Visit note: powered lower-body exoskeleton for gait training

The customer makes rehabilitation equipment and sells it to hospitals and physiotherapy clinics. They want a powered exoskeleton for patients relearning to walk after a stroke or spinal injury. The patient walks indoors on two forearm crutches, and a therapist follows behind. One frame serves many patients a day.

- Volume: 100 a year.
- Wearers: 1.55 to 1.90 m tall, up to 410 mm across the hips, 1,000 N on the feet, in their own shoes. Refitting to the next patient should take 15 minutes.
- Hips and knees: 75 N m peak and 150 degrees/s. Hips move from 15 degrees back to 95 forward, knees from within 2 degrees of straight to 100 bent.
- Beside the hip and knee the frame may take up 110 mm sideways, or the crutches catch on it.
- Mass: 26.3 kg, crutches included.
- Supply: 48 V, 250 W for one hour, with batteries that staff can swap.
- If power fails or someone presses stop, a standing patient must not sink.
- A ceiling track must be able to catch patient and frame: 2,500 N upward. The therapist's hold must take a 400 N backward pull.
- Fingers must be safe to IEC 60601-1. Battery enclosures must meet UL 94 V-0.
- Cost aim: 20,000 euros for the parts of one set.

The maker has a general machine shop, an assembly hall and an electronics bench. Its regular suppliers cover foundry work, sewing, moulding in plastics and rubber, sheet metal, composites, 3D printing, forging, welding, heat treatment, plating and circuit boards.

**Design reasoning**

## What a stride and a fall ask of the frame

Thigh and shank are each about 0.245 of body height, so 1.55 to 1.90 m means 380 to 466 mm. I give both 375 to 475 mm.

- **Bent knee.** On one leg, with the longest setting and the knee bent 20°, the load passes 475 × sin 10° = 82 mm from the knee. 1,000 N then needs 82 N m. I set the peak at 83 N m; the frame's weight adds to the load and the crutches relieve it.
- **Sideways bending.** The leg frame runs outside the wearer's leg, 78 mm from the middle of the foot. 1,000 N on one foot bends it by 78 N m.

## Fitting the drives beside the leg

| Choice | Taken | Rejected | Why |
|---|---|---|---|
| Hip and knee drive | Motor and ball screw along the limb | Motor and gear on the joint axis | At the knee, windings 33 mm, brake 20, encoder 7, gear about 35 and walls 10 make 105 of the 110 mm before cover and cable; along the limb, 86 mm hold all of it |
| Ankle | Springs | Two more drives | Screw, rail and motor alone add 0.63 kg to each foot |
| Leg structure | Milled aluminium | Carbon laminate | Laminate is lighter, but needs moulds and bonded metal seats for 100 sets a year |
| Covers | Sintered nylon | Injection moulding | 25 different nylon pieces would need 25 moulds |

The cost aim decides the last two rows. It also makes me use one drive cartridge in all four joints.

## One cartridge, four joints

A 50 mm frameless motor turns a 12 × 3 mm ball screw, 60 mm from the joint. The nut rides on a size 12 rail and pulls a 42 mm crank through two links, 92 mm long at the hip and 134 mm at the knee.

| At 83 N m | Needed | Available |
|---|---|---|
| Thrust, shortest lever (knee, 24.2 mm) | 83 / 0.0242 = 3.43 kN | screw 5 kN, thrust bearings 5.35 kN |
| Motor | 3,430 × 0.003 / (2π × 0.9) = 1.82 N m | 2 N m peak |
| Rail, hip fully bent, link leaning 61.7° | 1.79 kN × tan 61.7° = 3.3 kN | 3.72 kN |
| Worst pivot bearing: link 1.9, weight 0.5, sideways couple 1.8 | 4.2 kN if all align | 4.85 kN static |

The motor's rated 0.7 N m gives 36 N m at the hip and 31 at the knee at their shortest levers. At the hip's longest lever, 46.5 mm, 150°/s needs 2,440 rpm of the motor's 3,200.

Each motor has a 1.5 N m brake that closes without power. It holds 87 N m at the straight knee and about 119 N m at 20°. At the hip's shortest lever, 27.4 mm, it holds 1.5 × 2π / 0.003 × 0.0274 = 86 N m; if the hips went free, a patient with weak hips could fold forward.

Two 5 mm side plates hold each drive. The cranks are filled out to drums that turn behind cheeks and guards, so that no gap round them or the links exceeds 8 mm.

## Setting the legs by hand

Both lengths have nine pinned settings, 12.5 mm apart, with a clamp against play. The shank bar is the weakest section in sideways bending: 20 mm across, bored 11 mm, with 5.1 mm holes through the stressed sides. 78,000 × 9.97 / 4,240 gives 183 MPa; 7075-T6 yields near 500. But the holes' edges see about twice that at every full step, a swing of ±183 MPa, and 7075-T6 bears only about ±160 over a long life. So the bar must grow, or its holes move to front and back as on the thigh bar.

Each leg slides out on two 16 mm rods in the pelvis beam, in 8 mm steps. The thighs turn from 5° in to 18° out, where slots in the thigh bar end the turn. Abduction has four pinned settings, from −2° to 4°.

## A foot that gives

The ankle swings 10° each way. Its rocker presses two die springs of 59.7 N/mm, squeezed 3 to 13 mm, which return about 20 N m at full swing. Beyond that, flat lands carry the load. The shoe stands on an 8 mm plate with a load sensor under heel and ball.

## Back unit

Two rails rise from the beam. A 3 mm back plate carries pads, straps and an aramid loop through two ears. Under an overhead track the loop swings up and pulls in the plate's plane. Handles and controller sit behind, with a battery on each side.

## Materials and processes

| Pieces | Material | Process and what it asks |
|---|---|---|
| Drive frames, side plates, cranks, ankles, pelvis blocks | 7075-T6 | Milled; rounded pocket corners |
| Leg bars, width rods | 7075-T6 | Turned, then milled |
| Foot plates, back plate | 7075-T6 | Laser-cut; toes rolled |
| Pelvis beam, spine rails, handles | 6061-T6 | Milled |
| Motor cans, caps, hubs | 6061-T6 | Turned; bearing seats concentric |
| Links, yokes | 42CrMo4 | Laser-cut or milled, heat-treated; eyes and trunnions ground |
| Crank pins, ankle pins, pistons | 100Cr6 | Turned, hardened, ground |
| Covers, guards, battery cases | PA12 | Sintered; no draft, openings for powder |
| Shin shells | ABS | Bent hot |
| Soles, treads, sensor mats | Rubber, foam | Cut from sheet |
| Straps, pads | Fabric | Cut and sewn |

Bought parts include motors, screws, rails, bearings, brakes, encoders, lock pins, buckles, cells and crutches.

## Power, stop and cables

Each pack has 13 cells of 3.6 V and 4.2 Ah, and feeds the power board through a MOSFET switched as a diode. If one full pack alone feeds the legs and a resistor that stays on, it gives 5 + 54.6 / 6.8 = 13 A, and a plain diode would reach an estimated 170 °C against 150. The MOSFET's 5 mΩ waste 13² × 0.005 = 0.85 W, a diode at 0.6 V about 8 W. A fused feed goes to each leg. Braking energy burns in a 6.8 ohm resistor on the finned rear plate, beside a 70 °C cut-out.

The stop button has two contacts: one drops the drive supply, the other removes the servo boards' enable and cuts the brake current. Either stops the drives.

A 6.4 mm harness runs from the spine to each hip and on to the knee, with a free loop for bending. A thin lead winds twice round the shank bar to take up its settings.

## Assembly and service

1. Build the spine, rear panels and boards.
2. Build each cartridge, then its links, crank and side plates.
3. Slide in the pelvis blocks; bolt on the hips.
4. Hang the knees, shanks and feet.
5. Lay the cables and close the covers.
6. Fit back plate, pads, straps and batteries.

With its draw bolt and lock pin out, a hip drive slides forward off its shaft. The servo boards lie under screwed covers, and batteries lift off their tracks once the latch is turned.

## Check against the brief

| Target | Verdict |
|---|---|
| 100 a year | Met: no process here needs a larger batch |
| 1.55 to 1.90 m | Legs met: 375 to 475 mm per segment; the back unit has one height, so its fit is to be tested |
| Hips to 410 mm | Met: 459 mm between pads |
| Own shoes | Met for heels up to 98 mm wide; shoes longer than about 290 mm, as tall wearers have, overhang the plate at the toes: it must grow there, unless the buyer agrees to the overhang |
| 1,000 N on the feet | Not shown: the shank bar's 183 MPa stays below yield, but its holes can crack in time. It must be strengthened, then tested |
| 15-minute refit | To be tested |
| 75 N m | Met: 83 N m |
| 150°/s | To be tested under load |
| Joint ranges | Met: hip −20° to 135°, knee to 120°; its stop pad touches under 1° before straight |
| 110 mm sideways | Met by all solid parts: with the thighs straight, 93 mm from hip pad to the knee's cable barrel; with them turned out 18°, as far as they go, the knee's side cover reaches 41.5 + 111 × sin 18° + 34 × cos 18° = 108 mm from the hip pad, where 30° would make it 126. Missed by the soft cable loop before the knee, which then stands out about 135 mm: a closer path for it is to be worked out |
| 26.3 kg | Missed: about 30.7 kg estimated with crutches, 0.5 of it for the hip brakes. Question to the buyer: is that acceptable? |
| 48 V, 250 W, one hour, swappable | Met on nominal capacity: 2 × 13 × 3.6 × 4.2 = 393 Wh |
| No sinking | To be tested: hips and knees lock, and the hip brakes hold at least 86 N m against the 83 N m peak. A way to let a locked patient down is missed: before release all four brakes need a hand release, since sitting down bends hips and knees. Its path to the brakes and the room for it under the motor covers are to be worked out |
| 2,500 N lift | To be tested; the cord is rated 16 kN, but the patient hangs in straps with plastic ladder buckles and in hook-and-loop belts, without groin straps. What these hold is to be worked out first, and load-rated buckles and groin straps added if it is too little |
| 400 N pull | To be tested on the panel; the handle sees 25 MPa |
| IEC 60601-1, fingers | To be tested with a probe |
| UL 94 V-0 | To be tested: the flame-retardant powder is rated at 2 mm, which the outer walls and the lips of the track's slot reach. The track's neck is 4.4 mm high for this; 3.5 would thin the lips to 1.2 mm at the slot's mouth |
| Cost | Not costed: the parts of one set are still to be priced against 20,000 euros; served by the shared cartridge, aluminium structure and mould-free covers |

Weak spots that stay open, to be put to the buyer:

- The knees alone don't lift a 100 kg wearer from a chair; the arms must help.
- The legs don't swing open for a seated transfer, and 100 mm of shank adjustment leaves out very short and very tall patients.
- In an empty frame the thigh cuffs meet the belly pad from about 110° of hip bend; the servo boards must stop the hips short of that.

The model doesn't have three changes yet: the four hand releases, the closer path for the knee's cable loop, and the stronger shank bar.

design.py (build123d, millimetres) builds the pieces and their assembly, and ends with product, the parts list, where each made piece names the folder of its shop programs. Its other words: bodies: what moves as one, the first standing still; joins: how the copies of a body hold; joints: a tree, each at 0 in the pose drawn; stops: copies that meet at the end of a range; loops: pins that close a linkage; couples: gears, screws, belts and cables; followers: pushed along until they touch; springs: their two ends; order: each copy with the way it comes from, and how far; show: about six seconds of the product at work; beside: lies by the product; carries: the load of its use; yearly: how many are made in a year; spec: the ratings, loads, sizes and flows of such a product; drives: what moves each axis; balances: it walks, flies, swims or balances; harnesses: wires and cables with their ends, holds and runs, cut to length. Part 1 of 5:

FILE: design.py
"""Powered gait-training exoskeleton: a back unit, two legs with ball-screw drives at hip and knee, sprung ankles, two crutches."""

from collections import defaultdict
from contextlib import contextmanager
from functools import cache
from math import acos, asin, atan2, copysign, cos, degrees, hypot, radians, sin, sqrt, tan

from build123d import *


# ---------------------------------------------------------------- skeleton and pose
RIGHT, LEFT = -1, 1
LEG_Y = 215  # middle plane of a leg
THIGH, SHANK, ANKLE_Z = 400, 425, 95
LENGTHS, INDEX_PITCH = (375, 475), 12.5  # settings of thigh and shank
SETTINGS = round((LENGTHS[1] - LENGTHS[0]) / INDEX_PITCH) + 1
WIDTH_RANGE, WIDTH_PITCH = (0, 56), 8  # each side: 347 to 459 between the hip pads
ABDUCTION_RANGE, ROTATION_RANGE = (-2, 4), (-5, 18)  # turned out further, the knee's side cover would pass 110 mm from the hip pad
HIP_RANGE, KNEE_RANGE, ANKLE_SWING = (-20, 135), (0, 120), 10
HIP_POSE, ANKLE_POSE = {RIGHT: -9.5, LEFT: 7}, 7
HIP_Z = ANKLE_Z + (THIGH + SHANK) * cos(radians(HIP_POSE[LEFT]))

# ---------------------------------------------------------------- drive: X from the joint to the screw, Y along the screw, Z the joint's axis
HIP_LEAN, KNEE_LEAN = 15, 6
SCREW_X, SCREW_D, LEAD = 60, 12, 3  # ball screw
CRANK_R, HIP_LINK, KNEE_LINK, KNEE_EYE = 42, 92, 134, 32  # crank, links, and the knee crank's angle
KNEE_RISE = 74  # the knee's cartridge sits this much further from its joint than the hip's
HALF, PLATE, RELIEF = 17, 5, 2.5  # half the room between the side plates, their thickness and pockets
FACE = HALF + PLATE
BLADE, LINK_Z, LINK_T = 11.5, 12, 4  # half a crank's width; where the links lie
PIN_SEAT, NEEDLE_SEAT, SEAT_686, SEAT_3804 = 9.97, 13.975, 12.99, 31.98  # press seats of a 10 mm pin, of HK1010 cups (R6) and of two sizes of ball bearing
BEARINGS = {"686": (6, 8.2, 13, 5), "7000": (10, 15.5, 26, 8), "3804": (20, 23.8, 32, 10), "6001": (12, 17.1, 28, 8), "6004": (20, 27, 42, 12)}  # bore, inner ring, outside, width
CRANK_PIN_D, CRANK_PIN_CUP, LINK_FLARE = 10, (6, 1.5), 0.4  # ground to h5 for the needles
PIVOT_END, PIVOT_BORE = HALF + BEARINGS["3804"][3], (15, 49)
FRAME_FRONT, RAIL_X, FRAME_BACK = 34, 88, 98
LEAD_WAY_X, LEAD_WAY_HALF = 43, 7  # the motor's leads pass between two ears of the frame's head
FRAME_FOOT, WINDOW_TOP, FRAME_TOP, TAIL_T, TAIL_NOSE, TAIL_TIP = -25, 138, 151, 9, 11, 49
RAIL_L, RAIL_Y, GUIDE_H, GUIDE_PITCH = 155, 59.5, 13, 20  # miniature profile rail, size 12
RAIL_SCREWS = [RAIL_Y + 25 * (k - 2.5) for k in range(6)]
YOKE_L, YOKE_BACK, YOKE_FLANGE, YOKE_SLOT, TRUNNION_D, NUT_L, PAD_T = 13.5, 12, 27, GUIDE_PITCH / 2 - 1.7, 9.98, 22, 2
HIP_SLEEVE, KNEE_SLEEVE, STOP_LIP = 15.5, 46.3, 1.6  # stop sleeves: the knee meets its pad 0.4 degrees before it is straight, and the metal lip 0.5 after
MOTOR_TORQUE, SCREW_EFFICIENCY, PEAK_TORQUE = 0.7, 0.9, 83  # N m; the servo boards limit a joint to its peak, 15 A at the shortest lever
FRAME_SCREWS = [(92, -16), (92, 10), (92, 36), (92, 145), (81, 145)]
FRAME_DOWELS = [(92, 60), (92, 110), (39, 145)]  # the last is in the ears, so that the plates hold the head on both sides of the screw's thrust
FRAME_HOLES, FRAME_HOLE_D = [(93, 84.5), (93, 134)], 6.2  # lightening holes, on the neutral axis of the frame's back
TAIL_SCREWS = [(74, -29.5), (86, -29.5)]
LOBE_R, BOSS_R, BOSS_Z, INNER_BOSS_Z = 25, 22.5, PIVOT_END + 1, PIVOT_END + 2.5
CAN_D, CAN_H, CAN_FLOOR, CAN_GROOVE, CAP_T, BRAKE_H = 60, 56, 8, 26.2, 6, 20
CAN_SCREWS = [(x, y) for x in (-12.5, 12.5) for y in (-12.5, 12.5)]
RIB_D, RIB_PITCH = 54, 5.5
CAN_RIBS = [9.5 + RIB_PITCH * k for k in range(7)]  # cooling grooves behind the vents
STATOR_Z, STACK, HUB_Z, LOCK_Z, KEY_Z = 17, 25, 5, 27, 15  # above the can's foot
THRUST_Z, SHIM_T, NIP = HUB_Z - 2 * BEARINGS["7000"][3], 0.3, 0.03  # the shim is peeled until the can nips the measured pair of thrust bearings
CAP_PCD, BRAKE_PCD, ENCODER_PCD, SENSOR_PCD = 55, 44, 32, 38.5
COVER_D, COVER_TIP, COVER_SCREW_Z, VENT_PITCH = 66, 44, (4, 51), 8.5
TONGUE_TIP, TONGUE_ROOT, TONGUE_VENTS = 8.5, 23.5, {-1: 15.5, 0: 17.5}  # half widths of a motor cover's tongue and of its vents, whose edges keep a land of 0.8
BOARD_AT, BOARD_SIZE, PCB = (58, 21), (44, 94), 1.6  # servo board
BOARD_HOLES, BUS_X, BUS_Y, FET_Y = [(x, y) for x in (-18, 18) for y in (-43, 36)], 13, 17, 25
PEG_PITCH, PEG_OUT = 13.7, 4.32  # pegs of a Micro-Fit 3.0 header with 7 pins
SIDE_COVER_Z, COVER_BOSS_Z, WALL, SEAM = 34, 37, 1.8, 0.4
HIP_COVER_SCREWS = [(86, -4), (86, 92), (47.5, 93), (28, -20)]
KNEE_COVER_SCREWS = [(86, 70), (86, 91), (86, 166), (47.5, 167), (30, 10)]
BARREL_X, BARREL_D, BARREL_Z, BARREL_Y = 31, 24, 39.5, (70, 186)
GUARD_PEGS = [(26.5, 142), (26.5, 76)]
# Each crank is filled out to a drum that turns between the plates' cheeks. No gap round it or its links is wider than 8 mm (IEC 60601-1, fingers)
HUB_R, HIP_RIM, KNEE_RIM, SHIELD_R, GUARD_GAP, CHEEK_R, CHEEK_T = 21, CRANK_R + 11, CRANK_R + 12, 47.2, 1, 48, 1.5
SHIELD_SCREWS, SHIELD_SEAT, KNEE_HORN = (90, 180), HUB_R + 3, (17.5, 49, 2)
APRON_PEGS, WIPER_PEGS, GUARD_PEG_D = [(81, 33.5), (48, -32)], [(1.5, 29.5), (6, 37)], 2.9
LEG_CABLE, FOOT_CABLE = 6.4, 2.8  # sleeved bundles

# ---------------------------------------------------------------- leg
BAR_D, BAR_BORE, LOCK_D, GROOVE_FLOOR, TURN_WEB = 19.94, (11, 117), 5, 7.5, 2.5
THIGH_BAR_D, THIGH_BAR_BORE, THIGH_GROOVE, BAR_TAPER = 23.94, (14, 160), 9.5, (128, 150)  # the thigh bar swells below the hip crank
LOCK_GRIP, LONG_LOCK_D, LONG_LOCK_GRIP, LOCK_TIP, LOCK_PLAY = 30, 8, 70, 6, 0.4  # ball lock pins: their balls spring out behind the far wall
SPIGOT_END, SOCKET_FLANK, SOCKET_SLIT, SAW_D, SLIT = 94, 15, (-44, 211), 100, 1.5
HIP_BLOCK, HIP_BLOCK_END, TURN_CLAMP, TURN_SLIT = (42, 32), 125, (26.2, -115), (48, -122)
HIP_NECK, HIP_SHOULDER = (-15, 12.5), 48
BAR_TOP, BAR_END, TURN_STOP, TURN_LOCK, CUFF_AT = 53, 334, 60, 80, 118  # below the hip
SOCKET_Y, SOCKET_LOCK, SOCKET_STOP, SOCKET_BOSS, SOCKET_CLAMP = (58, 205), 160, 148.5, -18, (-23, 192)  # above the knee
SOCKET_RIB, SOCKET_HOLE_D = 19.5, 10
SOCKET_SCREWS, SOCKET_DOWELS, SOCKET_HOLES = ([(SOCKET_RIB, y) for y in ys] for ys in ((70, 110, 147, 198), (90, 178), (80, 100, 122, 134, SOCKET_LOCK)))
SOCKET_SEAT = SOCKET_RIB - SOCKET_HOLE_D / 2 - LOCK_GRIP + LOCK_PLAY  # the lock pin goes in from behind, and its balls spring out in a hole of the rib
TUBE_D, TUBE_NOSE_D, TUBE_Y, TUBE_PINS = 26, 25, (56, 247), (68, 84)  # below the knee
COLLAR_Y, SHANK_LOCK, SHANK_STOP, SHANK_BAR_TOP, TICK_DEPTH = (230, 268), 238, 253.5, 150, 0.2
COLLAR_FRONT, COLLAR_EAR, COLLAR_CLAMP, COLLAR_SAW, COLLAR_SLIT = 16, (7, 254), (-20.5, -261), 63, (-34, -270)
CUFF_TILT, CUFF_WEDGE, CUFF_SCREW_X = 18, 13, 16
BRACE_T, BRACE_TIP, BRACE_HALF, BRACE_SCREW = 10, 3.5, 18, (13, 9)  # the brace tapers as its moment falls: 160 MPa at the hip's peak torque
THIGH_RING, SHIN_RING, STRAP_T, STRAP_W = (81, 61), (63, 51), 3, 55  # inside: half size, corner radius
TAPE_T, TAPE_W, PULL_TAB = 1, 50, 20  # hook tape or loop tape; the round end of a strap
SHIN_AT, SHIN_IN, SHIN_ARM_T, SHELL_T = 118, 85, 22, 3
SHIN_SPINE, SPINE_FACE, ARM_FACE = (24, 132), SHIN_RING[0] + 6, SHIN_RING[0] + 17  # a metal spine under the straps backs the shell
SHIN_KEY_R, SHIN_KEY_ANGLE = 20.5, 64  # set screw that keys the shin arm to its tube
CAM_X, CAM_Y, CAM_D, CAM_THROW, CAM_HEX, ROLLER_D, ROCKER_W, ROCKER_TOP = 30, 8, 16, 1.8, 13, BEARINGS["6001"][2], 25, 58
ANKLE_DECK, PISTON_FLOOR, SPRING_SEAT, PISTON_D, PISTON_H, PISTON_SKIRT = -14, -47, -82, 22.94, 8, 22
ANKLE_IN, ANKLE_OUT, ANKLE_COVER_T, FORK_ROOT, FORK_HALF, ROCKER_FLOOR, ROCKER_PIN = 18, 24, 1.5, 15.4, 5, 14, 24
ANKLE_ROOM, ANKLE_CHEEK, ANKLE_POSTS = 14, 15.5, 16  # floors under the cover
ANKLE_LAND, FORK_END, FORK_SILL = (43.5, 50), -59.5, -6  # where the rocker's toes lie flat on the deck at the ends of the swing: 25 MPa under the wearer's weight
SPRING_D, SPRING_BORE, SPRING_FREE = 19.6, 10.4, 76  # die springs to ISO 10243: 3 to 13 mm of their 15 mm long-life stroke
ANKLE_FOOT_SCREWS = [(-51, -8), (-51, 6), (-11, -5), (11, -5)]
ANKLE_COVER_SCREWS = [(-54, -78), (40, -79), (40, -22), (-43, 19), (-69, -48)]
FOOT_BOARD_AT, FOOT_BOARD_SIZE, FOOT_BOARD_HOLES = (0, -34), (46, 26), [(-19, 9), (19, 9)]
SOLE_T, FOOT_PLATE_T, MAT_T, TREAD_T = 3, 8, 3, 2
FOOT_TOP = SOLE_T + FOOT_PLATE_T
HEEL_X, BALL_X, TOE_L, TOE_RISE, TOE_R, FOOT_Y = -79, 114, 90, 6, 160, (19, 137)
FOOT_MID = sum(FOOT_Y) / 2
FOOT_SENSORS = (-38, 92)
HEEL_SCREWS = [(-25, 25), (24, 25), (-25, 131), (24, 131), (-73, FOOT_MID)]  # clear of the ankle housing's corner
INSTEP_AT, INSTEP_LEAN = (57, 50), 15

# ---------------------------------------------------------------- back unit, in the product's frame
SPINE_REAR, SPINE_FRONT, PANEL_T = -188, -133, 2
SPINE_MID, BACK_FACE, PAD_FACE = (SPINE_REAR + SPINE_FRONT) / 2, SPINE_REAR - PANEL_T, SPINE_FRONT + 3
WAIST, CHEST, RAIL_T = 65, 80, 8  # half widths of the spine
CHIN_Z, BEAM_Z, TAPER_Z, SINK_Z, SPINE_TOP = 862, (905, 1044), 1090, (1112, 1200), 1435
ROD_X, ROD_Z, ROD_D, ROD_PRESS = -165, {RIGHT: (943, 999), LEFT: (971, 1027)}, 16, 48
DOG_D, DOG_SEAT, ROD_GROOVE, CABLE_WAY, BEAM_RIB = 5.5, 5, 3.8, ROD_X + 12, SPINE_REAR + 10  # floors of a rod's lock holes and stop groove, and in the beam
BLOCK_X, BLOCK_Y, BLOCK_Z, BAY_FLOOR = (-190, -140), (WAIST + 13, 206), (926, 1044), 2.5
BLOCK_RECESS, RECESS_DEPTH = [(118, 984), (118, 998)], 0.5
PIVOT_Y, PIVOT_Z, STOP_R, STOP_D = 175, HIP_Z + 46, 30, 8
ABDUCTION_HOLES = {-2: (11, 43), 0: (11, 56), 2: (-2, 56), 4: (-2, 43)}  # for each setting, the bracket's hole from the pivot; the block has its mate
OUTER_BAY = [(186, PIVOT_Z + 21.5), (BLOCK_Y[1] - 3.5, PIVOT_Z + 35.5)]
SPACER_L, ABDUCTION_GAP, BEARING_GAP = HALF - BLADE, 1, 18
BRACKET_X, BRACKET_EAR, BRACKET_STEP = BLOCK_X[1] + ABDUCTION_GAP, BLOCK_X[0] + LONG_LOCK_GRIP - LOCK_PLAY, 82
HIP_PAD_T, HIP_PLATE_T = 10, 2
BRACKET_SCREWS = [(-97, 70), (-62, 70), (-62, 30), (-90, 30)]  # from the hip axis, forward and up
CHIN_SCREWS, CHIN_EXIT, TIE_MOUNTS = [(-174, -30), (-174, 30)], (-146, 880), [(5.8, 1013), (5.8, 927)]
RAIL_MID = CHEST - RAIL_T / 2
FRONT_SCREWS = [(57.5, 918), (57.5, 957), (57.5, 1013), *((RAIL_MID, z) for z in (1121, 1200, 1295, 1392)), (30, 1430)]
LOWER_SCREWS, MIDDLE_SCREW = [(28, 1012), (58, 913), (58, 972), (58, 1028), (RAIL_MID, 1099)], (0, 913)
TAB_SCREWS = [(28, SINK_Z[0] - 6), (28, SINK_Z[1] + 6)]  # the panels' edges are screwed to tabs of the heat sink
RAIL_FOOT, FOOT_SCREWS, FOOT_DOWEL = (44.5, BEAM_Z[1] + 6), [(-180, 50), (-140, 50)], (-151, 51)  # each rail is bolted and dowelled to the beam
TOP_SCREWS = [(-178, SPINE_TOP - 5), (-143, SPINE_TOP - 5)]
SINK_SCREWS = [(RAIL_MID, 1121), (RAIL_MID, 1191)]
UPPER_SCREWS = [(RAIL_MID, 1210), (RAIL_MID, 1295), (RAIL_MID, 1392), (22, 1430)]
RAIL_BAYS = [(1127, 1186), (1215, 1289), (1301, 1384), (1398, 1422)]
POWER_AT, POWER_SIZE, POWER_HOLES = 1248, (124, 84), [(x, y) for x in (-57, 57) for y in (-37, 37)] + [(0, -37)]
COMPUTER_AT, COMPUTER_SIZE, COMPUTER_HOLES = 1338, (124, 56), [(x, y) for x in (-57, 57) for y in (-23, 23)]
STANDOFF, RESISTOR_Z, RESISTOR_OHMS, LEG_PLUGS = 10, 1140, 6.8, (20, -33)
CUTOUT_AT, CUTOUT_EARS, CUTOUT_H, CUTOUT_EAR_T = (32.5, 1170), [(0, -12), (0, 12)], 11, 0.7  # beside the braking resistor
BRIDGE_Z, BRIDGE_T, HANDLE_X, HANDLE_Y, BRIDGE_SCREW_Y = (1269, 1415), 14, -230, (80, 90), 64
HANDLE_T, HANDLE_BEVEL = 16, 3.5
CRADLE_X, CRADLE_SCREWS = -203, [(44, 1396), (44, 1240)]
CONTROLLER_AT, CONTROLLER_SIZE, CONTROLLER_SPLIT, LEAD_X = 1284, (72, 140, 26), 12, -18
CONTROLLER_POSTS = [(x, y) for x in (-28, 28) for y in (-61, 61)]
KEYPAD_AT, KEYPAD_SIZE, KEYPAD_Z, KEYPAD_HOLES = -14, (60, 76), 12.5, [(x, y) for x in (-25, 25) for y in (-24, 14)]
KEYS, MAT_PEGS = [(0, -4), (-15, -4), (15, -4), (0, 11), (0, -19)], [(x, y) for x in (-15, 15) for y in (-20, 12)]
SWITCH_Y, GLAND_Y, LATCH_Y, LATCH_PIN, LATCH_TURN = -34, 38, 66, 8, 90
STOP_X, STOP_Z = CRADLE_X - 6, 1389  # the stop button faces the therapist, between the handles
BATTERY_Z, BATTERY_TOP, BATTERY_Y, BATTERY_FRONT, LID_T = 1125, SPINE_TOP - 1, (81, 170), -134, 2.5  # the latch clears a printed case
CELL_X, CELL_Y, CELL_Z, CELL_PITCH, CELL_D, CELL_L, CELLS = -148, 87, 1151, 22.4, 21.7, 70.2, 13  # 21700 cells at their largest
CELL_RIBS, CELL_RIB_T, CELL_STAY, LUG_X, FLARE = [(120, -178), (143, -169)], 3.5, (CELL_X - 8, CELL_X - 5.5), CELL_X - 12, (2, 12)
CASE_T, LID_SPLIT, LID_BEVEL = 2.2, BATTERY_FRONT - 8, 5
LID_FLANGE, LID_HOOK, LID_SLIDE, HOOK_Z = (-163.5, BATTERY_Y[0] + LID_T), 3, 2.3, (1166, 1424)
LID_SCREWS = [(CELL_X - 10.5, CELL_Z + (k + 0.5) * CELL_PITCH) for k in range(0, CELLS - 1, 2)]  # on the spine's side
LID_SLOT = 1.6  # play along the row in the lid's outer holes, as long prints shrink unevenly; the middle two locate it
VENT_AT, VENT_PATCH = (-163, 122.5), (24, 16, 0.3)
TRACK_X, TRACK_NECK, TRACK_SCREWS, PLUG_AT = -176.2, 4.4, (1200, 1295, 1390), (-172, 102)  # the slot's lips stay 2 mm thick, at its mouth and beside the lid
DOCK_SCREWS, BATTERY_WAY = [(-181, 1106), (-146, 1106)], (-164, 1101)
DOCK_BOSS = 5.6  # from the rear screw to the room for the leads: 1.6 of wall beside its counterbore
HOOP_X, HOOP_D, HOOP_WALL = PAD_FACE + 6.5, 10, 1
HOOP = [(93, 1382, 0), (93, 1338, 30), (141, 1230, 30), (141, 972, 25), (84, 972, 0)]
HOOP_BLOCKS = [(93, 1372, 0), (94, HOOP[-1][1], 90)]
LOOP_Y, LOOP_Z, LOOP_OUT, LOOP_D, LOOP_HOLE, LOOP_EASE = 36, 1484, 80, 6, 8, 1
SHOULDER_TILT, SHOULDER_AT, WEB_T, EYE_H, BUCKLE_BAR = 6, (67, 1470), 1.5, 4.6, 3
SHOULDER = [(SPINE_FRONT, 18, WEB_T), (PAD_FACE + 4, 18, 5), (78, -22, 85), (78, -215, 90), (PAD_FACE + 4, -380, 5), (SPINE_FRONT, -380, WEB_T)]
ANCHOR_BAR, ANCHOR_SLOT, ANCHOR_PLAY, ANCHOR_SEAM = 12, 3.5, 0.5, (10, 48)  # each anchor strap goes round a bar of the back plate, and is box-stitched to itself
PLATE_BREAK = 0.3  # the back plate's cut edges are broken on both faces; drawn square
PIPING_D, SLIDER_BAR, KEEPER = 6, 10, (72, 106)
STERNUM_Z, STERNUM_HALF, CHEST_BAR, LADDER_BAR, BELT_Z, BELT_END = 1338, 73, 20, 3.5, (1022, 1132), 40
LADDERS = [(SHOULDER[2], SHOULDER[1], 120), (SHOULDER[3], SHOULDER[4], 100)]  # from, toward, how far
BELLY = [(-15, -136, 0), (104, -136, 76), (104, 136, 76), (-15, 136, 0)]
LUMBAR = [(-70, -136, 0), (-95, -136, 30), (PAD_FACE, -92, 30), (PAD_FACE, 92, 30), (-95, 136, 30), (-70, 136, 0)]
BACK_PAD_T, LUMBAR_T = 8, 5
CRUTCH_L, CRUTCH_BALL, CRUTCH_KINK = 890, 20, 16
CRUTCHES = {RIGHT: ((89, -594), (50, -330, 850), (1, 0.1, 0)), LEFT: ((572, 361), (260, 330, 850), (1, 0, 0))}  # tip, hand, way of the grip

# ---------------------------------------------------------------- screws
PITCH = {2.5: 0.45, 3: 0.5, 4: 0.7, 5: 0.8, 6: 1, 8: 1.25}
CLEAR = {2.5: 2.9, 3: 3.4, 4: 4.5, 5: 5.5, 6: 6.6, 8: 9}
CAP_HEAD = {2.5: 4.5, 3: 5.5, 4: 7, 5: 8.5, 6: 10}
KEY_AF = {2.5: 2, 3: 2.5, 4: 3, 5: 4, 6: 5, 8: 6}
SMALL_KEY_AF = {2.5: 1.5, 3: 2, 4: 2.5, 5: 3, 6: 4, 8: 4}
WASHER_T = 0.8
X, Y, Z = Vector(1, 0, 0), Vector(0, 1, 0), Vector(0, 0, 1)
CUT, KEEP = Mode.SUBTRACT, Mode.INTERSECT
ACROSS_Y = Plane(origin=(0, 0, 0), x_dir=X, z_dir=Y)  # sketches (x, -z), extruded along +y


# ================================================================ sketch and feature helpers
def corner(before, at, after):
    """A rounded corner: where its arc starts, its middle, its end, and the turn in degrees (+ to the left)."""
    p, r = Vector(at[:2]), at[2] if len(at) > 2 else 0
    a, b = (p - Vector(before[:2])).normalized(), (Vector(after[:2]) - p).normalized()
    turn = atan2(a.cross(b).Z, a.dot(b))
    reach = r * tan(abs(turn) / 2)
    return p - a * reach, p + (b - a).normalized() * (r / cos(turn / 2) - r) if r else p, p + b * reach, degrees(turn)


def face_of(arcs):
    edges = []
    for (start, middle, end), following in zip(arcs, arcs[1:] + arcs[:1]):
        if (end - start).length > 1e-6:
            edges.append(Edge.make_three_point_arc(start, middle, end))
        if (following[0] - end).length > 1e-6:
            edges.append(Edge.make_line(end, following[0]))
    return Face(Wire(edges))


def outline(*corners):
    """A sketch through corners (x, y) or (x, y, radius)."""
    return face_of([corner(corners[k - 1], c, corners[(k + 1) % len(corners)])[:3] for k, c in enumerate(corners)])


def hull(*circles):
    """A sketch drawn anticlockwise round circles (x, y, radius); a negative radius is a hollow, 0 a corner."""
    def leaves(a, b):
        return atan2(b[1] - a[1], b[0] - a[0]) - acos((a[2] - b[2]) / hypot(b[0] - a[0], b[1] - a[1]))

    arcs = []
    for k, c in enumerate(circles):
        start, end = leaves(circles[k - 1], c), leaves(c, circles[(k + 1) % len(circles)])
        sweep_angle = (end - start) % copysign(radians(360), c[2])
        arcs.append([Vector(c[0] + c[2] * cos(start + f * sweep_angle), c[1] + c[2] * sin(start + f * sweep_angle)) for f in (0, 0.5, 1)])
    return face_of(arcs)


def rect(x0, x1, y0, y1, r=0):
    return outline((x0, y0, r), (x1, y0, r), (x1, y1, r), (x0, y1, r))


def centred(w, h, r=0):
    return rect(-w / 2, w / 2, -h / 2, h / 2, r)


def disc(d, x=0, y=0):
    return Pos(x, y) * Face(Wire.make_circle(d / 2))


def slot(a, b, width):
    return hull((*a, width / 2), (*b, width / 2))


def both(points):
    """Points (y, z, ...) of one side, and their mirror images."""
    return [*points, *((-p[0], *p[1:]) for p in reversed(points))]


def spun(points, angle):
    c, s = cos(radians(angle)), sin(radians(angle))
    return [(p[0] * c - p[1] * s, p[0] * s + p[1] * c, *p[2:]) for p in points]


def circle_of(pcd, count, start=0):
    return [spun([(pcd / 2, 0)], start + 360 * k / count)[0] for k in range(count)]


def moved(points, x=0, y=0):
    return [(p[0] + x, p[1] + y, *p[2:]) for p in points]


def shifted(path, d):
    """An open path of corners (x, y, radius), moved d to its left."""
    out = []
    for k, (x, y, r) in enumerate(path):
        ways = [(Vector(b[:2]) - Vector(a[:2])).normalized() for a, b in zip(path[max(k - 1, 0):], path[max(k, 1):k + 2])]
        a, b = Z.cross(ways[0]), Z.cross(ways[-1])
        p = Vector(x, y) + (a + b) * (d / (1 + a.dot(b)))
        out.append((p.X, p.Y, r - d * copysign(1, a.cross(b).Z) if r else 0))
    return out


def strip(path, thickness):
    """The section of a bent strip that lies to the left of a path."""
    return outline(*path, *reversed(shifted(path, thickness)))


def pad(sketch, z0, z1, plane=Plane.XY, mode=Mode.ADD):
    sketches = sketch if isinstance(sketch, list) else [sketch]
    return extrude(Sketch([plane.offset(z0).location * s for s in sketches]), abs(z1 - z0), dir=plane.z_dir * copysign(1, z1 - z0), mode=mode)


def pocket(sketch, z0, z1, plane=Plane.XY):
    return pad(sketch, z0, z1, plane, CUT)


def turned(*profile, mode=Mode.ADD, at=Location()):
    """Revolves corners (radius, z) about z."""
    return revolve(at * Plane.XZ.location * outline(*profile), Axis.Z.located(at), mode=mode)


def ring(bore, outside, length, edge=0, z=0):
    a, b, top = bore / 2, outside / 2, z + length
    if not edge:
        return turned((a, z), (b, z), (b, top), (a, top))
    return turned((a, z), (b - edge, z), (b, z + edge), (b, top - edge), (b - edge, top), (a, top))


def spot(point, out):
    """A place on a face, with its z pointing out of the metal."""
    return Plane(origin=point, z_dir=out).location


def spots(points, level, out):
    """Places on the face at that level, from the points' two other coordinates."""
    axis = [abs(v) for v in out].index(1)
    return [spot((*p[:axis], level, *p[axis:2]), out) for p in points]


def bore(places, *steps):
    """Holes with the section (diameter, depth), ..., from the mouth inward."""
    section = outline((0, 0), *((d / 2, -deep) for d, deep in steps), (0, -steps[-1][1]))
    with Locations(*places):
        add(Solid.revolve(Plane.XZ.location * section, 360, Axis.Z), mode=CUT)


def hole(places, d, depth, lead_in=0):
    bore(places, *([(d + 2 * lead_in, 0)] if lead_in else []), (d, lead_in), (d, depth))


def tapped(places, m, depth):
    """Blind threads, with the tap drill three pitches deeper."""
    bore(places, (m, 0), (m, depth), (m - PITCH[m], depth), (m - PITCH[m], depth + 3 * PITCH[m]))


def countersunk(places, m, depth):
    bore(places, (2.24 * m, 0), (CLEAR[m], (2.24 * m - CLEAR[m]) / 2), (CLEAR[m], depth))


def countersunk_slots(planes, m, depth, play):
    """Countersunk holes that are drawn out along the x of their planes."""
    mouth, throat = (slot((-play / 2, 0), (play / 2, 0), d) for d in (2.24 * m, CLEAR[m]))
    for plane in planes:
        loft([plane.location * mouth, plane.offset((CLEAR[m] - 2.24 * m) / 2).location * throat], ruled=True, mode=CUT)
        pocket(throat, 0, -depth, plane)


def counterbored(places, m, sink, depth):
    bore(places, (CAP_HEAD[m] + 1, 0), (CAP_HEAD[m] + 1, sink), (CLEAR[m], sink), (CLEAR[m], depth))


def rim(builder, axis=Axis.Z, end=-1):
    """The outer edges of the last face along an axis."""
    return builder.faces().filter_by(axis).sort_by(axis)[end].outer_wire().edges()


def flat_piece(sketch, z0, z1, plane=Plane.XY, holes=()):
    with BuildPart() as piece:
        pad(sketch, z0, z1, plane)
        if holes:
            pocket(list(holes), z0, z1, plane)
    return piece.part


def round_piece(bore_d, outside, length, edge=0, z=0):
    with BuildPart() as piece:
        ring(bore_d, outside, length, edge, z)
    return piece.part


def band(path, thickness, width, holes=(), d=0, tab=0):
    """A strap or bent strip, as wide above z = 0 as below; tab rounds its last end."""
    with BuildPart() as piece:
        pad(strip(path, thickness), -width / 2, width / 2)
        if holes:
            hole(holes, d, thickness)
        if tab:
            fillet([e for e in piece.edges() if e.length < thickness + 0.1 and hypot(e.center().X - path[-1][0], e.center().Y - path[-1][1]) < thickness], tab)
    return piece.part


def part_way(a, b, distance):
    p = Vector(a[:2]) + (Vector(b[:2]) - Vector(a[:2])).normalized() * distance
    return (p.X, p.Y, 0)


def doubled_back(a, b, side, tail):
    """The corners of webbing that comes from a, turns round a buckle's bar at b and lies back on itself."""
    corners = [(0, 0, WEB_T), (0, side * EYE_H, WEB_T), (-5, side * EYE_H, 4), (-11, side * 0.2, 5), (-11 - tail, side * 0.2, 0)]
    return moved(spun(corners, degrees(atan2(b[1] - a[1], b[0] - a[0]))), *b[:2])


def bent_rod(path, d, wall=0):
    with BuildPart() as piece:
        with BuildLine() as line:
            here = Vector(path[0][:2])
            for start, middle, end, _ in map(corner, path, path[1:], path[2:]):
                Line(here, start)
                ThreePointArc(start, middle, end)
                here = end
            Line(here, path[-1][:2])
        sweep(spot(path[0][:2], Vector(path[1][:2]) - Vector(path[0][:2])) * ((disc(d) - disc(d - 2 * wall)).face() if wall else disc(d)), line.wire())
    return piece.part


# ================================================================ drive cartridge, the same in all four joints
MOTOR = Plane(origin=(SCREW_X, FRAME_TOP, 0), x_dir=X, z_dir=Y).location  # the can's foot, z along the screw


def sides(points, level=HALF):
    return spots(points, level, Z) + spots(points, -level, -Z)


def make_drive_frame():
    with BuildPart() as frame:
        pad(outline((RAIL_X, FRAME_FOOT), (FRAME_BACK, FRAME_FOOT), (FRAME_BACK, FRAME_TOP), (FRAME_FRONT, FRAME_TOP), (FRAME_FRONT, WINDOW_TOP), (RAIL_X, WINDOW_TOP)), -HALF, HALF)
        pocket(slot((RAIL_X - 4.2, 120), (RAIL_X - 4.2, WINDOW_TOP - 1), 8.4), -HALF, HALF)  # relief at the rail's end
        pocket(rect(0, LEAD_WAY_X, -LEAD_WAY_HALF, LEAD_WAY_HALF, 4.2), WINDOW_TOP, FRAME_TOP, ACROSS_Y)  # way for the motor's leads
        bore([MOTOR], (26.8, 0), (26, 0.4), (26, -THRUST_Z), (19, -THRUST_Z), (19, FRAME_TOP - WINDOW_TOP))  # seat of two 7000 bearings
        hole([MOTOR * p for p in spots(CAN_SCREWS, 0, Z)], 4, FRAME_TOP - WINDOW_TOP)
        counterbored(spots([(y, 0) for y in RAIL_SCREWS], FRAME_BACK, X), 3, 3.2, FRAME_BACK - RAIL_X)
        tapped(sides(FRAME_SCREWS), 4, 9)
        hole(sides(FRAME_DOWELS), 4, 7.5, 0.3)
        hole(spots(FRAME_HOLES, HALF, Z), FRAME_HOLE_D, 2 * HALF)
    return frame.part


def make_tail_block():
    end = FRAME_FOOT - TAIL_T
    with BuildPart() as block:
        pad(outline((TAIL_TIP + 5.3, end), (FRAME_BACK, end, 7), (FRAME_BACK, FRAME_FOOT), (TAIL_TIP, FRAME_FOOT), (TAIL_TIP, FRAME_FOOT - 1.5, 2)), -HALF, HALF)  # the nose follows the hip's drum, and stays 12 mm from the thigh
        for s in (-1, 1):  # ways for the links
            pocket(rect(TAIL_TIP, 63, end, FRAME_FOOT), s * TAIL_NOSE, s * HALF)
        bore([spot((SCREW_X, FRAME_FOOT, 0), Y)], (SEAT_686 + 0.6, 0), (SEAT_686, 0.3), (SEAT_686, 6), (11, 6), (11, 7.5))  # seat of a 686 bearing
        tapped(sides(TAIL_SCREWS), 4, 9)
    return block.part


def make_yoke(stock=0):
    foot, half = RAIL_X - GUIDE_H - SCREW_X, YOKE_L / 2
    with BuildPart() as yoke:
        pad(rect(-YOKE_BACK, foot, -half, half), -BLADE, BLADE)
        pad(centred(YOKE_FLANGE, 2 * BLADE), foot - 3, foot, Plane.YZ)  # no wider than the block, so that a wheel reaches the trunnions
        ring(0, TRUNNION_D + stock, 2 * (LINK_Z + LINK_T), 0.4 + stock / 2, -LINK_Z - LINK_T)  # trunnions
        hole([spot((0, -half, 0), -Y)], 18, YOKE_L)  # M18 x 1 for the ball nut's nose
        hole([spot((-YOKE_BACK, 0, 0), -X)], 3, 5)  # set screw that locks the nut
        for s in (-1, 1):  # slots for the carriage's screws
            pocket([Pos(foot - 1.5, y) * centred(3, CLEAR[3]) for y in (-GUIDE_PITCH / 2, GUIDE_PITCH / 2)], s * YOKE_SLOT, s * BLADE)
    return yoke.part


def link(length):
    with BuildPart() as bar:
        pad(hull((0, 0, 8.5), (25, 15, -20), (25, length - 15, -20), (0, length, 9), (-25, length - 15, -20), (-25, 15, -20)), -LINK_T / 2, LINK_T / 2)
        hole(sides([(0, 0)], LINK_T / 2), PIN_SEAT, LINK_T / 2, LINK_FLARE)
        hole(sides([(0, length)], LINK_T / 2), 12, LINK_T / 2, 0.3)
    return bar.part


def make_hip_link():
    return link(HIP_LINK)


def make_knee_link():
    return link(KNEE_LINK)


def crank_pin(d, flare):
    r, end, edge = d / 2, LINK_Z + LINK_T, 0.4 + (d - CRANK_PIN_D) / 2
    lip = [(r, end - flare), (r + flare, end)] if flare else [(r, end - edge), (r - edge, end)]
    with BuildPart() as pin:
        turned((0, -end), *((x, -z) for x, z in lip[::-1]), *lip, (0, end))
        hole(sides([(0, 0)], end), *CRANK_PIN_CUP, 1.75 * flare)
    return pin.part


def make_crank_pin():
    return crank_pin(CRANK_PIN_D, LINK_FLARE)


def stop_sleeve(length):
    with BuildPart() as sleeve:
        turned((6.5, -length - STOP_LIP), (7.7, -length - STOP_LIP), (7.7, -length), (10.5, -length), (10.5, 0), (9.47, 0), (9.47, 1.3), (9.17, 1.6), (6.5, 1.6))
    return sleeve.part


def make_hip_stop_sleeve():
    return stop_sleeve(HIP_SLEEVE)


def make_knee_stop_sleeve():
    return stop_sleeve(KNEE_SLEEVE)


def make_stop_pad():
    return round_piece(16, 21, PAD_T)


def make_motor_can(grooves=CAN_RIBS):
    r, recess = CAN_D / 2, HUB_Z + SHIM_T - NIP
    with BuildPart() as can:
        turned((13.4, 0), (r, 0), (r, CAN_H), (25.4, CAN_H), (25.03, CAN_H - 0.4), (25.03, STATOR_Z), (24, STATOR_Z), (24, CAN_FLOOR), (9.5, CAN_FLOOR), (9.5, recess), (13.02, recess), (13.02, 0.4))  # nips the 7000 bearings
        for z in grooves:
            pocket(disc(CAN_D + 2) - disc(RIB_D), z, z + 3)
        hole(spots(CAN_SCREWS, CAN_FLOOR, Z), CLEAR[4], CAN_FLOOR)
        tapped(spots(circle_of(CAP_PCD, 4, 45), CAN_H, Z), 2.5, 6)
        pocket(rect(-r - 8, -CAN_GROOVE, -7, 7), 0, CAN_H)  # way for the encoder and brake leads
        pocket(rect(-r - 8, -17, -7, 7, 3.5), 0, CAN_FLOOR + 6)  # way for the phase leads
        pocket(rect(-r - 8, -20, -7, 7), CAN_H - 12, CAN_H)
        tapped([spot((0, s * r, COVER_SCREW_Z[0]), Y * s) for s in (-1, 1)], 3, 8)
        hole([spot((0, s * r, COVER_SCREW_Z[1]), Y * s) for s in (-1, 1)], 3, 8)
    return can.part


def make_motor_cap():
    with BuildPart() as cap:
        turned((5.5, -2), (24.6, -2), (24.99, -1.6), (24.99, 0), (CAN_D / 2, 0), (CAN_D / 2, CAP_T), (6.8, CAP_T), (SEAT_686 / 2, CAP_T - 0.3), (SEAT_686 / 2, 0), (5.5, 0))
        hole(spots(circle_of(CAP_PCD, 4, 45), CAP_T, Z), CLEAR[2.5], CAP_T)
        pocket([slot(a, b, 6.5) for a, b in zip(circle_of(CAP_PCD, 4, 45), circle_of(CAP_PCD + 20, 4, 45))], 3, CAP_T)
        pocket(rect(-40, 0.8 - CAN_GROOVE, -7, 7), -2, CAP_T)  # way for the brake's leads
        hole(spots(circle_of(BRAKE_PCD, 3) + circle_of(ENCODER_PCD, 2, 90), CAP_T, Z), 3, CAP_T + 2)
    return cap.part


def make_rotor_hub():
    top = STATOR_Z + STACK + 2
    with BuildPart() as hub:
        turned((4, HUB_Z), (7.2, HUB_Z), (7.2, 13), (14.5, 13), (14.5, STATOR_Z - 2), (12.98, STATOR_Z - 2), (12.98, top - 0.5), (12.5, top), (10.5, top), (10.5, LOCK_Z), (4, LOCK_Z))
        pocket(rect(0, 5.1, -1.02, 1.02), HUB_Z, LOCK_Z)  # keyway to DIN 6885
    return hub.part


def make_pivot_pin():
    end = PIVOT_END
    with BuildPart() as pin:
        turned((0, -end), (9.5, -end), (10, 0.5 - end), (10, -BLADE), (10.025, -BLADE), (10.025, BLADE), (10, BLADE), (10, end - 0.5), (9.5, end), (3.05, end), (3.05, end - 3), (0, end - 3))
        hole([spot((0, 0, -end), -Z)], *PIVOT_BORE)
    return pin.part


def make_pivot_spacer():
    return round_piece(20.1, 23.6, SPACER_L)


def motor_cover(top, crown, vents, marks=False):
    r, inside = COVER_D / 2, CAN_D / 2 + 0.3
    with BuildPart() as cover:
        turned((0, top), (r, top, crown), (r, -8, 60), (FACE + 2.6, -COVER_TIP), (FACE - 0.6, -COVER_TIP), (inside, -7, 50), (inside, top - 2.5, crown - 2.5), (0, top - 2.5))
        pocket(centred(80, 2 * FACE + 0.4), -COVER_TIP, 0.2)  # the cover straddles the side plates
        pocket([outline((s * TONGUE_TIP, -COVER_TIP), (s * TONGUE_ROOT, -9, 40), (s * TONGUE_ROOT, 0.2), (s * r, 0.2), (s * r, -COVER_TIP)) for s in (-1, 1)], -r, r, Plane.XZ)  # lands along the tongue
        for k in range(2, vents):  # the vents lie in shallow grooves
            pocket([disc(2 * inside + 0.6), disc(2 * r + 2) - disc(2 * r - 1)], VENT_PITCH * k - 5.5, VENT_PITCH * k - 3)
        slits = [rect(s * (11 if k > 1 else 26), s * 40, VENT_PITCH * k - 5.5, VENT_PITCH * k - 3) for s in (-1, 1) for k in range(-1, vents) if k != 1]
        pocket(slits, -r, r, Plane.YZ)
        pocket([rect(-half, half, VENT_PITCH * k - 5.5, VENT_PITCH * k - 3) for k, half in TONGUE_VENTS.items()], -r, r, Plane.XZ)
        if marks:  # four short recesses under the dome
            pocket([(disc(2 * r + 2) - disc(2 * r - 1.6)) & (Rot(0, 0, a) * rect(0, 40, -5, 5)) for a in (0, 90, 180, 270)], top - crown - 4, top - crown - 2)
        for z in COVER_SCREW_Z:  # seats on the can
            pad(rect(-4, 4, CAN_D / 2, r - 1), z - 2.9, z + 2.9)
        bore([spot((0, r + 1, COVER_SCREW_Z[0]), Y)], (6.2, 0), (6.2, 1.8), (CLEAR[3], 1.8), (CLEAR[3], 6))
        hole([spot((0, r + 1, COVER_SCREW_Z[1]), Y)], CLEAR[3], 6)
        pocket(rect(-40, 40, -40, 0.15), -COVER_TIP, top)  # two like halves close round the motor
    return cover.part


def make_hip_motor_cover():
    return motor_cover(102, 27, 9)


def make_knee_motor_cover():
    return motor_cover(102, 27, 9, marks=True)


def make_servo_board():
    pegs = [(BUS_X + PEG_OUT, BUS_Y + s * PEG_PITCH / 2) for s in (-1, 1)]
    return flat_piece(centred(*BOARD_SIZE, 2), 0, PCB, holes=[*(disc(2.7, *p) for p in BOARD_HOLES), *(disc(3, *p) for p in both(pegs))])


# ================================================================ hip and knee housings
HIP_PLATE = [(0, 0, LOBE_R), (60, -4, 30), (FRAME_BACK - 7, -27, 7), (FRAME_BACK - 3, FRAME_TOP - 3, 3), (28, FRAME_TOP - 4, 4), (-6, 74, -30)]
KNEE_PLATE = [(0, 0, LOBE_R), (FRAME_BACK - 14, KNEE_RISE - 26, 14), (FRAME_BACK - 3, KNEE_RISE + FRAME_TOP - 3, 3), (27, KNEE_RISE + FRAME_TOP - 5, 5),
              *spun([(30, SOCKET_Y[1] + 10, -10), (11, SOCKET_Y[1] - 3, 3), (-12, 58, -20)], KNEE_LEAN)]
HIP_CHEEK = [(0, 0, CHEEK_R), (0, CHEEK_R - HIP_RIM - 2, CHEEK_R), (51, -54.5, -20), HIP_PLATE[1], (26, 100, 0), (-6, 79.5, -30)]
KNEE_CHEEK = [(0, 0, LOBE_R - 0.5), (6, -42, 15), (4, 0, KNEE_RIM + 3), (81.5, 1.5, -20), KNEE_PLATE[1]]
BRACKET_ON_PLATE = spun([(-x, z) for x, z in BRACKET_SCREWS], HIP_LEAN)
SERVO_SCREWS = moved(BOARD_HOLES, *BOARD_AT)


@cache
def side_plate(knee, outer):
    rise = KNEE_RISE * knee
    with BuildPart() as plate:
        pad(hull(*(KNEE_PLATE if knee else HIP_PLATE)), HALF, FACE)
        pad(hull(*(KNEE_CHEEK if knee else HIP_CHEEK)), HALF, HALF + CHEEK_T)  # the links never come out from behind it
        pad(disc(2 * BOSS_R), FACE, BOSS_Z if outer else INNER_BOSS_Z)
        bore([spot((0, 0, HALF), -Z)], (SEAT_3804 + 0.8, 0), (SEAT_3804, 0.4), (SEAT_3804, PIVOT_END - HALF), (28, PIVOT_END - HALF), (28, BOSS_Z - HALF))  # seat of a 3804 bearing
        hole(spots(moved(FRAME_DOWELS, y=rise), HALF, -Z), 4.02, PLATE, 0.3)
        countersunk(spots(moved(FRAME_SCREWS + TAIL_SCREWS, y=rise), FACE, Z), 4, PLATE)
        if knee:
            countersunk(spots(spun(SOCKET_SCREWS, KNEE_LEAN), FACE, Z), 5, PLATE)
            hole(spots(spun(SOCKET_DOWELS, KNEE_LEAN), HALF, -Z), 4.02, PLATE, 0.3)
        hole(spots(APRON_PEGS + WIPER_PEGS if knee else GUARD_PEGS, HALF, -Z), GUARD_PEG_D + 0.3, 3)
        if outer or not knee:
            pocket(rect(33, 84, rise + 102, rise + WINDOW_TOP - 2, 8), HALF, HALF + RELIEF)  # lightening pocket
        if outer:
            with Locations((*moved([BOARD_AT], y=rise)[0], FACE)):  # room for the board's leads and gap pad
                add(flat_piece(BOARD_RELIEF, -RELIEF, 0), mode=CUT)
            hole(spots(moved(SERVO_SCREWS, y=rise), FACE, Z), 2.5, PLATE)
            pocket(rect(30, 42, rise + 76, rise + 97, 4), HALF, FACE)  # window for the motor's leads
            hole(spots(circle_of(SENSOR_PCD, 2, 90), BOSS_Z, Z), 2.5, BOSS_Z - HALF)
            hole(spots(KNEE_COVER_SCREWS if knee else HIP_COVER_SCREWS, FACE, Z), 3, PLATE)
        else:
            chamfer(rim(plate), 1.5)
            pocket(outline((30, 12, 8), (84, 68, 8), (84, 208, 8), (8, 198, 8), (23, 60, 8)) if knee else rect(28, 84, -20, 34, 8), HALF, HALF + RELIEF)
            if knee:
                hole([spot((0, 0, INNER_BOSS_Z), Z)], 22, RECESS_DEPTH)
            else:
                countersunk(spots(BRACKET_ON_PLATE, HALF, -Z), 5, PLATE)
    return plate.part


BOARD_SEAT = moved([(4, -3, 4.2), (-3, -3, 2.5), (-3, 3, 2.5), (4, 3, 4.2)], *BOARD_HOLES[-1])  # the servo board bears only where it is free of copper, round its screws
BOARD_RELIEF = outline(*both([(22, -40, 4.5), *BOARD_SEAT, (22, 48, 4.5)]))


def make_hip_outer_plate_left():
    return side_plate(False, True)


def make_hip_outer_plate_right():
    return mirror(side_plate(False, True), Plane.XY)


def make_hip_inner_plate_left():
    return mirror(side_plate(False, False), Plane.XY)


def make_hip_inner_plate_right():
    return side_plate(False, False)


def make_knee_outer_plate_left():
    return mirror(side_plate(True, True), Plane.XY)


def make_knee_outer_plate_right():
    return side_plate(True, True)


def make_knee_inner_plate_left():
    return side_plate(True, False)


def make_knee_inner_plate_right():
    return mirror(side_plate(True, False), Plane.XY)


HIP_COVER = [(0, 0, 24.8), (60, -4, 29.5), (FRAME_BACK - 10, -24, 9), (FRAME_BACK - 10, 93, 9), (34, 93, 9), (-6, 73.5, -30.5)]
KNEE_COVER = [(0, 0, 24.8), (FRAME_BACK - 14, KNEE_RISE - 26, 13), (FRAME_BACK - 10, KNEE_RISE + 93, 9), (7, KNEE_RISE + 93, 9), (-19, 57, -24)]
HIP_EXIT = (9, 39)  # where the knee's cable leaves the hip cover
FOOT_EXIT = (-17, -12.5)  # where the foot lead leaves the knee cover
BUS_IN_Y, BUS_TIE_X, SPOUT_ROOF = BOARD_AT[1] + BUS_Y, 108, FACE + 8.5  # where the cable from the back enters the hip cover


def crowned(circles, inset, z0, top):
    """A cover's body: upright walls and a bevelled crown."""
    def section(more, z):
        return Pos(0, 0, z) * hull(*((x, y, r - inset - more) for x, y, r in circles)).outer_wire()

    return Solid.make_loft([section(0, z0), section(0, top - 3), section(3, top)], ruled=True)

@cache
def side_cover(knee):
    circles, screws = (KNEE_COVER, KNEE_COVER_SCREWS) if knee else (HIP_COVER, HIP_COVER_SCREWS)
    thigh = Rot(0, 0, KNEE_LEAN)
    barrel = thigh * spot((BARREL_X, 0, BARREL_Z), Y)
    (start, end), r, cable, top = BARREL_Y, BARREL_D / 2, LEG_CABLE / 2 + 0.2, COVER_BOSS_Z
    with BuildPart() as cover:
        add(crowned(circles, 0, FACE, SIDE_COVER_Z))
        turned((0, FACE + 6), (24.6, FACE + 6), (24.6, top - 3), (21.6, top), (0, top))  # boss over the angle sensor
        if knee:  # barrel in which the leg cable ends; it is open underneath, so that it goes on over the plugged cable, which is tied to its hood
            turned((0, start - 8), (cable + 1.6, start - 8), (cable + 1.6, start), (7, start), (r, start + 12, 6), (r, end, 4), (0, end), at=barrel)
            turned((0, start - 8), (cable, start - 8), (cable, start + 2), (r - 2, start + 14), (r - 2, end - 2, 2), (0, end - 2), at=barrel, mode=CUT)
            pocket(thigh * rect(BARREL_X - r, BARREL_X + r, start - 9, start), SIDE_COVER_Z, BARREL_Z)
            pocket(thigh * rect(BARREL_X - cable - 0.1, BARREL_X + cable + 0.1, start - SEAM, start + 16), FACE, BARREL_Z)
            pocket(thigh * rect(BARREL_X + 3 - r, BARREL_X + r - 3, start + 15, start + 50, 3), FACE, BARREL_Z)
        add(crowned(circles, WALL, FACE - 1, SIDE_COVER_Z - WALL), mode=CUT)
        turned((0, FACE), (22.9, FACE), (22.9, top - 4), (20.7, top - WALL), (0, top - WALL), mode=CUT)
        pad([disc(9, *p) for p in screws], FACE, SIDE_COVER_Z - 1)
        bore(spots(screws, SIDE_COVER_Z, Z), (6.3, 0), (6.3, 4), (CLEAR[3], 4), (CLEAR[3], SIDE_COVER_Z - FACE))
        turned((11, top - 1), (14, top - 1), (14, top), (13, top + 1), (11, top + 1))  # ring over the pivot
        if knee:
            pad(disc(8, *FOOT_EXIT) & disc(48), BOSS_Z, top - 3)  # presses the foot lead on the plate's boss
            pocket(slot((0, 0), (2 * FOOT_EXIT[0], 2 * FOOT_EXIT[1]), FOOT_CABLE), FACE, BOSS_Z + FOOT_CABLE - 0.2)
            pocket(outline((40, 82, 6), (80, 86, 6), (80, 160, 6), (32, 160, 6)), SIDE_COVER_Z - 0.5, SIDE_COVER_Z)  # inset panel
        else:
            pad(disc(38, 58, 18), SIDE_COVER_Z - 1, SIDE_COVER_Z + 1)  # badge
            pad(Pos(*HIP_EXIT) * centred(7, 13, 1), FACE, SIDE_COVER_Z - 2)  # clamp of the knee's cable
            pocket(rect(HIP_EXIT[1] - LEG_CABLE / 2, HIP_EXIT[1] + LEG_CABLE / 2, FACE - 6, FACE + LEG_CABLE - 0.6, 2.8), -8, 20, Plane.YZ)
            pad(outline(*((x, BUS_IN_Y + y, r) for y, x, r in both([(11, 93, 0), (11, 98, 3), (6, 104, 3), (6, BUS_TIE_X + 3, 2)]))), FACE, SIDE_COVER_Z)  # spout, to whose roof the cable from the back is tied
            pocket(outline(*((x, BUS_IN_Y + y) for y, x in both([(9, 88), (9, 97), (4, 103), (4, 104), (12, 104), (12, 120)]))), FACE, SPOUT_ROOF)
    return cover.part


def make_hip_side_cover_left():
    return side_cover(False)


def make_hip_side_cover_right():
    return mirror(side_cover(False), Plane.XY)


@cache
def make_knee_side_cover_right():
    with BuildPart() as cover:
        add(side_cover(True))
        pocket(Rot(0, 0, KNEE_LEAN) * rect(-40, 120, -40, BARREL_Y[0]), FACE, SIDE_COVER_Z + 1)
        pocket(disc(60), FACE, COVER_BOSS_Z + 1)
    return cover.part


@cache
def make_knee_pivot_cover_right():
    with BuildPart() as cover:
        add(side_cover(True))
        pad(Rot(0, 0, KNEE_LEAN) * rect(-40, 120, -40, BARREL_Y[0] - SEAM), FACE, COVER_BOSS_Z + 1, mode=KEEP)
    return cover.part


def make_knee_side_cover_left():
    return mirror(make_knee_side_cover_right(), Plane.XY)


def make_knee_pivot_cover_left():
    return mirror(make_knee_pivot_cover_right(), Plane.XY)


def make_knee_guard():
    with BuildPart() as guard:
        pad(rect(FRAME_FOOT, FRAME_TOP, -HALF, HALF, 2), FRAME_BACK, FRAME_BACK + 1.2, Plane.YZ)
        pad(outline((FRAME_BACK, 92), (FRAME_BACK + 3, 95), (FRAME_BACK + 3, FRAME_TOP, 2.5), (FRAME_BACK, FRAME_TOP)), 1 - FACE, FACE - 1)  # raised cap
    return guard.part


def guard_pegs(places):
    pad([disc(GUARD_PEG_D, *p) for p in places], -HALF - CHEEK_T, HALF + CHEEK_T)


def make_hip_guard():
    top = FRAME_TOP + 16
    with BuildPart() as guard:
        pad(outline((25, 92), (25, top), (21, top), (17, FRAME_TOP - 10), (17, 96)), -15, 15)  # raised front, which ends in a pointed arch
        pad(outline(*((y, z, r) for z, y, r in [(0, top, 4), *both([(15, FRAME_TOP + 3, 18), (15, 92, 0)])])), 16, 26, Plane.YZ, KEEP)
        pocket(rect(104, top, -6, 6, 2), 16, 19, Plane.YZ)
        pad(strip([(24, FRAME_TOP, 0), (24, 62, 30), (0, 34, 0)], 5), -HALF, HALF)
        pocket(disc(2 * (SHIELD_R + GUARD_GAP)), -HALF, HALF)
        guard_pegs(GUARD_PEGS)
    return guard.part


def make_knee_apron():
    """Closes the front of the knee, from the tail block to the crank's rim."""
    with BuildPart() as apron:
        pad(hull(*KNEE_CHEEK) & outline((0, 0), *spun([(100, 0)], -40), (FRAME_BACK - 7, 0), (FRAME_BACK - 7, KNEE_RISE + FRAME_FOOT - TAIL_T - SEAM), (76, KNEE_RISE + FRAME_FOOT - TAIL_T - SEAM), (76, 28), (58, 15), (50, 15)), -HALF, HALF)
        pocket(disc(2 * (KNEE_RIM + GUARD_GAP)), -HALF, HALF)
        guard_pegs(APRON_PEGS)
    return apron.part


def make_knee_wiper():
    """Closes the back of the knee, from the thigh socket round the bar's end to the crank's hub."""
    top = SOCKET_Y[0] - SEAM
    with BuildPart() as wiper:
        pad(Rot(0, 0, KNEE_LEAN) * outline((-1, 24, 1), (14.5, 29, 1), (14.5, top), (12.6, top), (12.6, 40), (4, 40, 2)), -HALF, HALF)
        guard_pegs(WIPER_PEGS)
    return wiper.part


def crank_bores(eye):
    hole([spot((0, 0, BLADE), Z)], 20, 2 * BLADE, 0.5)
    hole([spot((*eye, BLADE), Z)], NEEDLE_SEAT, 2 * BLADE, 0.4)  # seat of two HK1010 needle bearings


HIP_BLADE = [(0, 0, HUB_R), (HIP_NECK[0], -HIP_SHOULDER, 0), (HIP_NECK[0], -TURN_LOCK, 0), (HIP_NECK[1], -TURN_LOCK, 0), (HIP_NECK[1] + 6.5, -56.5, -6.5), (0, 0, HIP_RIM), (CRANK_R, 0, HIP_RIM - CRANK_R)]
KNEE_WINDOW = [(21, -38, 7), (35, -25, 7), (43, -2, 7), (26, -2, 7)]


def shield_screws(radius):
    return [Rot(0, 0, a) * spot((radius, 0, 0), X) for a in SHIELD_SCREWS]


def make_hip_crank():
    x, z, (front, rear), end = HIP_BLOCK[0] / 2, HIP_BLOCK[1] / 2, HIP_NECK, -HIP_BLOCK_END
    with BuildPart() as crank:
        pad(outline((-x, end, 3), (33, end, 3), (33, -105, 3), (rear, -96, 8), (rear, -HIP_SHOULDER), (front, -HIP_SHOULDER), (front, -102, 8), (-x, -108)), -z, z)
        for s in (-1, 1):  # ear of the clamp that holds the thigh's rotation
            pocket(rect(x, 40, end, -TURN_LOCK), s * BLADE, s * z)
        pad(hull(*HIP_BLADE), -BLADE, BLADE)
        pocket(hull((20, -21, 6.5), (20, -38, 6.5), (31, -30, 6.5), (38, -20, 6.5)), -BLADE, BLADE)  # window behind the cheeks
        crank_bores((CRANK_R, 0))
        tapped(shield_screws(HUB_R), 3, 6)
        hole([spot((0, end, 0), -Y)], 20, HIP_BLOCK_END - BAR_TOP, 0.5)
        pocket(disc(SAW_D, *TURN_SLIT), -SLIT / 2, SLIT / 2)
        hole([spot((*TURN_CLAMP, BLADE), Z)], CLEAR[6], 2 * BLADE)
        hole([spot((0, -TURN_STOP, z), Z)], 5, 2 * z)
        hole([spot((0, -TURN_LOCK, z), Z)], LOCK_D + 0.1, 2 * z)
        hole(sides([(0, -TURN_LOCK)], z), 10, z - (LOCK_GRIP - LOCK_PLAY) / 2)
        tapped(sides(both([(CUFF_SCREW_X, -CUFF_AT)]), z), 4, 10)
    return crank.part


def make_hip_shield():
    """Fills the hip crank out to a drum, small enough to pass the ball nut; a ramp leads up to the crank's eye."""
    def drum(inset):
        return hull((0, 0, SHIELD_R - inset), (CRANK_R, 0, HIP_RIM - CRANK_R - inset))

    def crank(more):
        return hull((0, 0, HUB_R + more), (HIP_NECK[0], -HIP_SHOULDER, more + 0.3), (60, -60, 0), (CRANK_R, 0, HIP_RIM - CRANK_R + more + 0.3))

    with BuildPart() as shield:
        pad(drum(0) & rect(-60, CRANK_R + 4, -60, 60), -BLADE, BLADE)
        for s in (-1, 1):
            pocket((drum(2) & rect(-60, 32, -60, 60)) - crank(1.5), s, s * BLADE)
        pad([Rot(0, 0, a) * rect(HUB_R - 1, SHIELD_R - 1, -4.5, 4.5) for a in SHIELD_SCREWS], -4.5, 4.5)
        pocket(crank(0), -BLADE, BLADE)
        counterbored(shield_screws(SHIELD_R), 3, SHIELD_R - SHIELD_SEAT, SHIELD_R - HUB_R + 1)
    return shield.part


def make_knee_crank():
    eye = spun([(CRANK_R, 0)], KNEE_EYE)[0]
    with BuildPart() as crank:
        pad(disc(2 * KNEE_RIM), -BLADE, BLADE)  # the sector that shields the link
        pad(rect(0, 70, -70, 0), -BLADE, BLADE, mode=KEEP)
        pad(hull((0, 0, HUB_R), (-11, 2 - TUBE_Y[0], 2), (11, 2 - TUBE_Y[0], 2), (*eye, 11)), -BLADE, BLADE)
        pad(hull((0, 0, HUB_R), (KNEE_RIM - 10, 0, 10), (0, 0, KNEE_RIM), KNEE_HORN, (20, 37, -7)), -BLADE, BLADE)  # its horn still reaches the apron when the knee is fully bent
        turned((0, TUBE_Y[0] - 1), (9.95, TUBE_Y[0] - 1), (9.95, SPIGOT_END - 1), (8.95, SPIGOT_END), (0, SPIGOT_END), at=spot((0, 0, 0), -Y))  # spigot for the shank tube
        crank_bores(eye)
        pocket(hull(*KNEE_WINDOW), -BLADE, BLADE)
        hole(spots([(0, -y) for y in TUBE_PINS], BLADE, Z), 5, 2 * BLADE)
    return crank.part
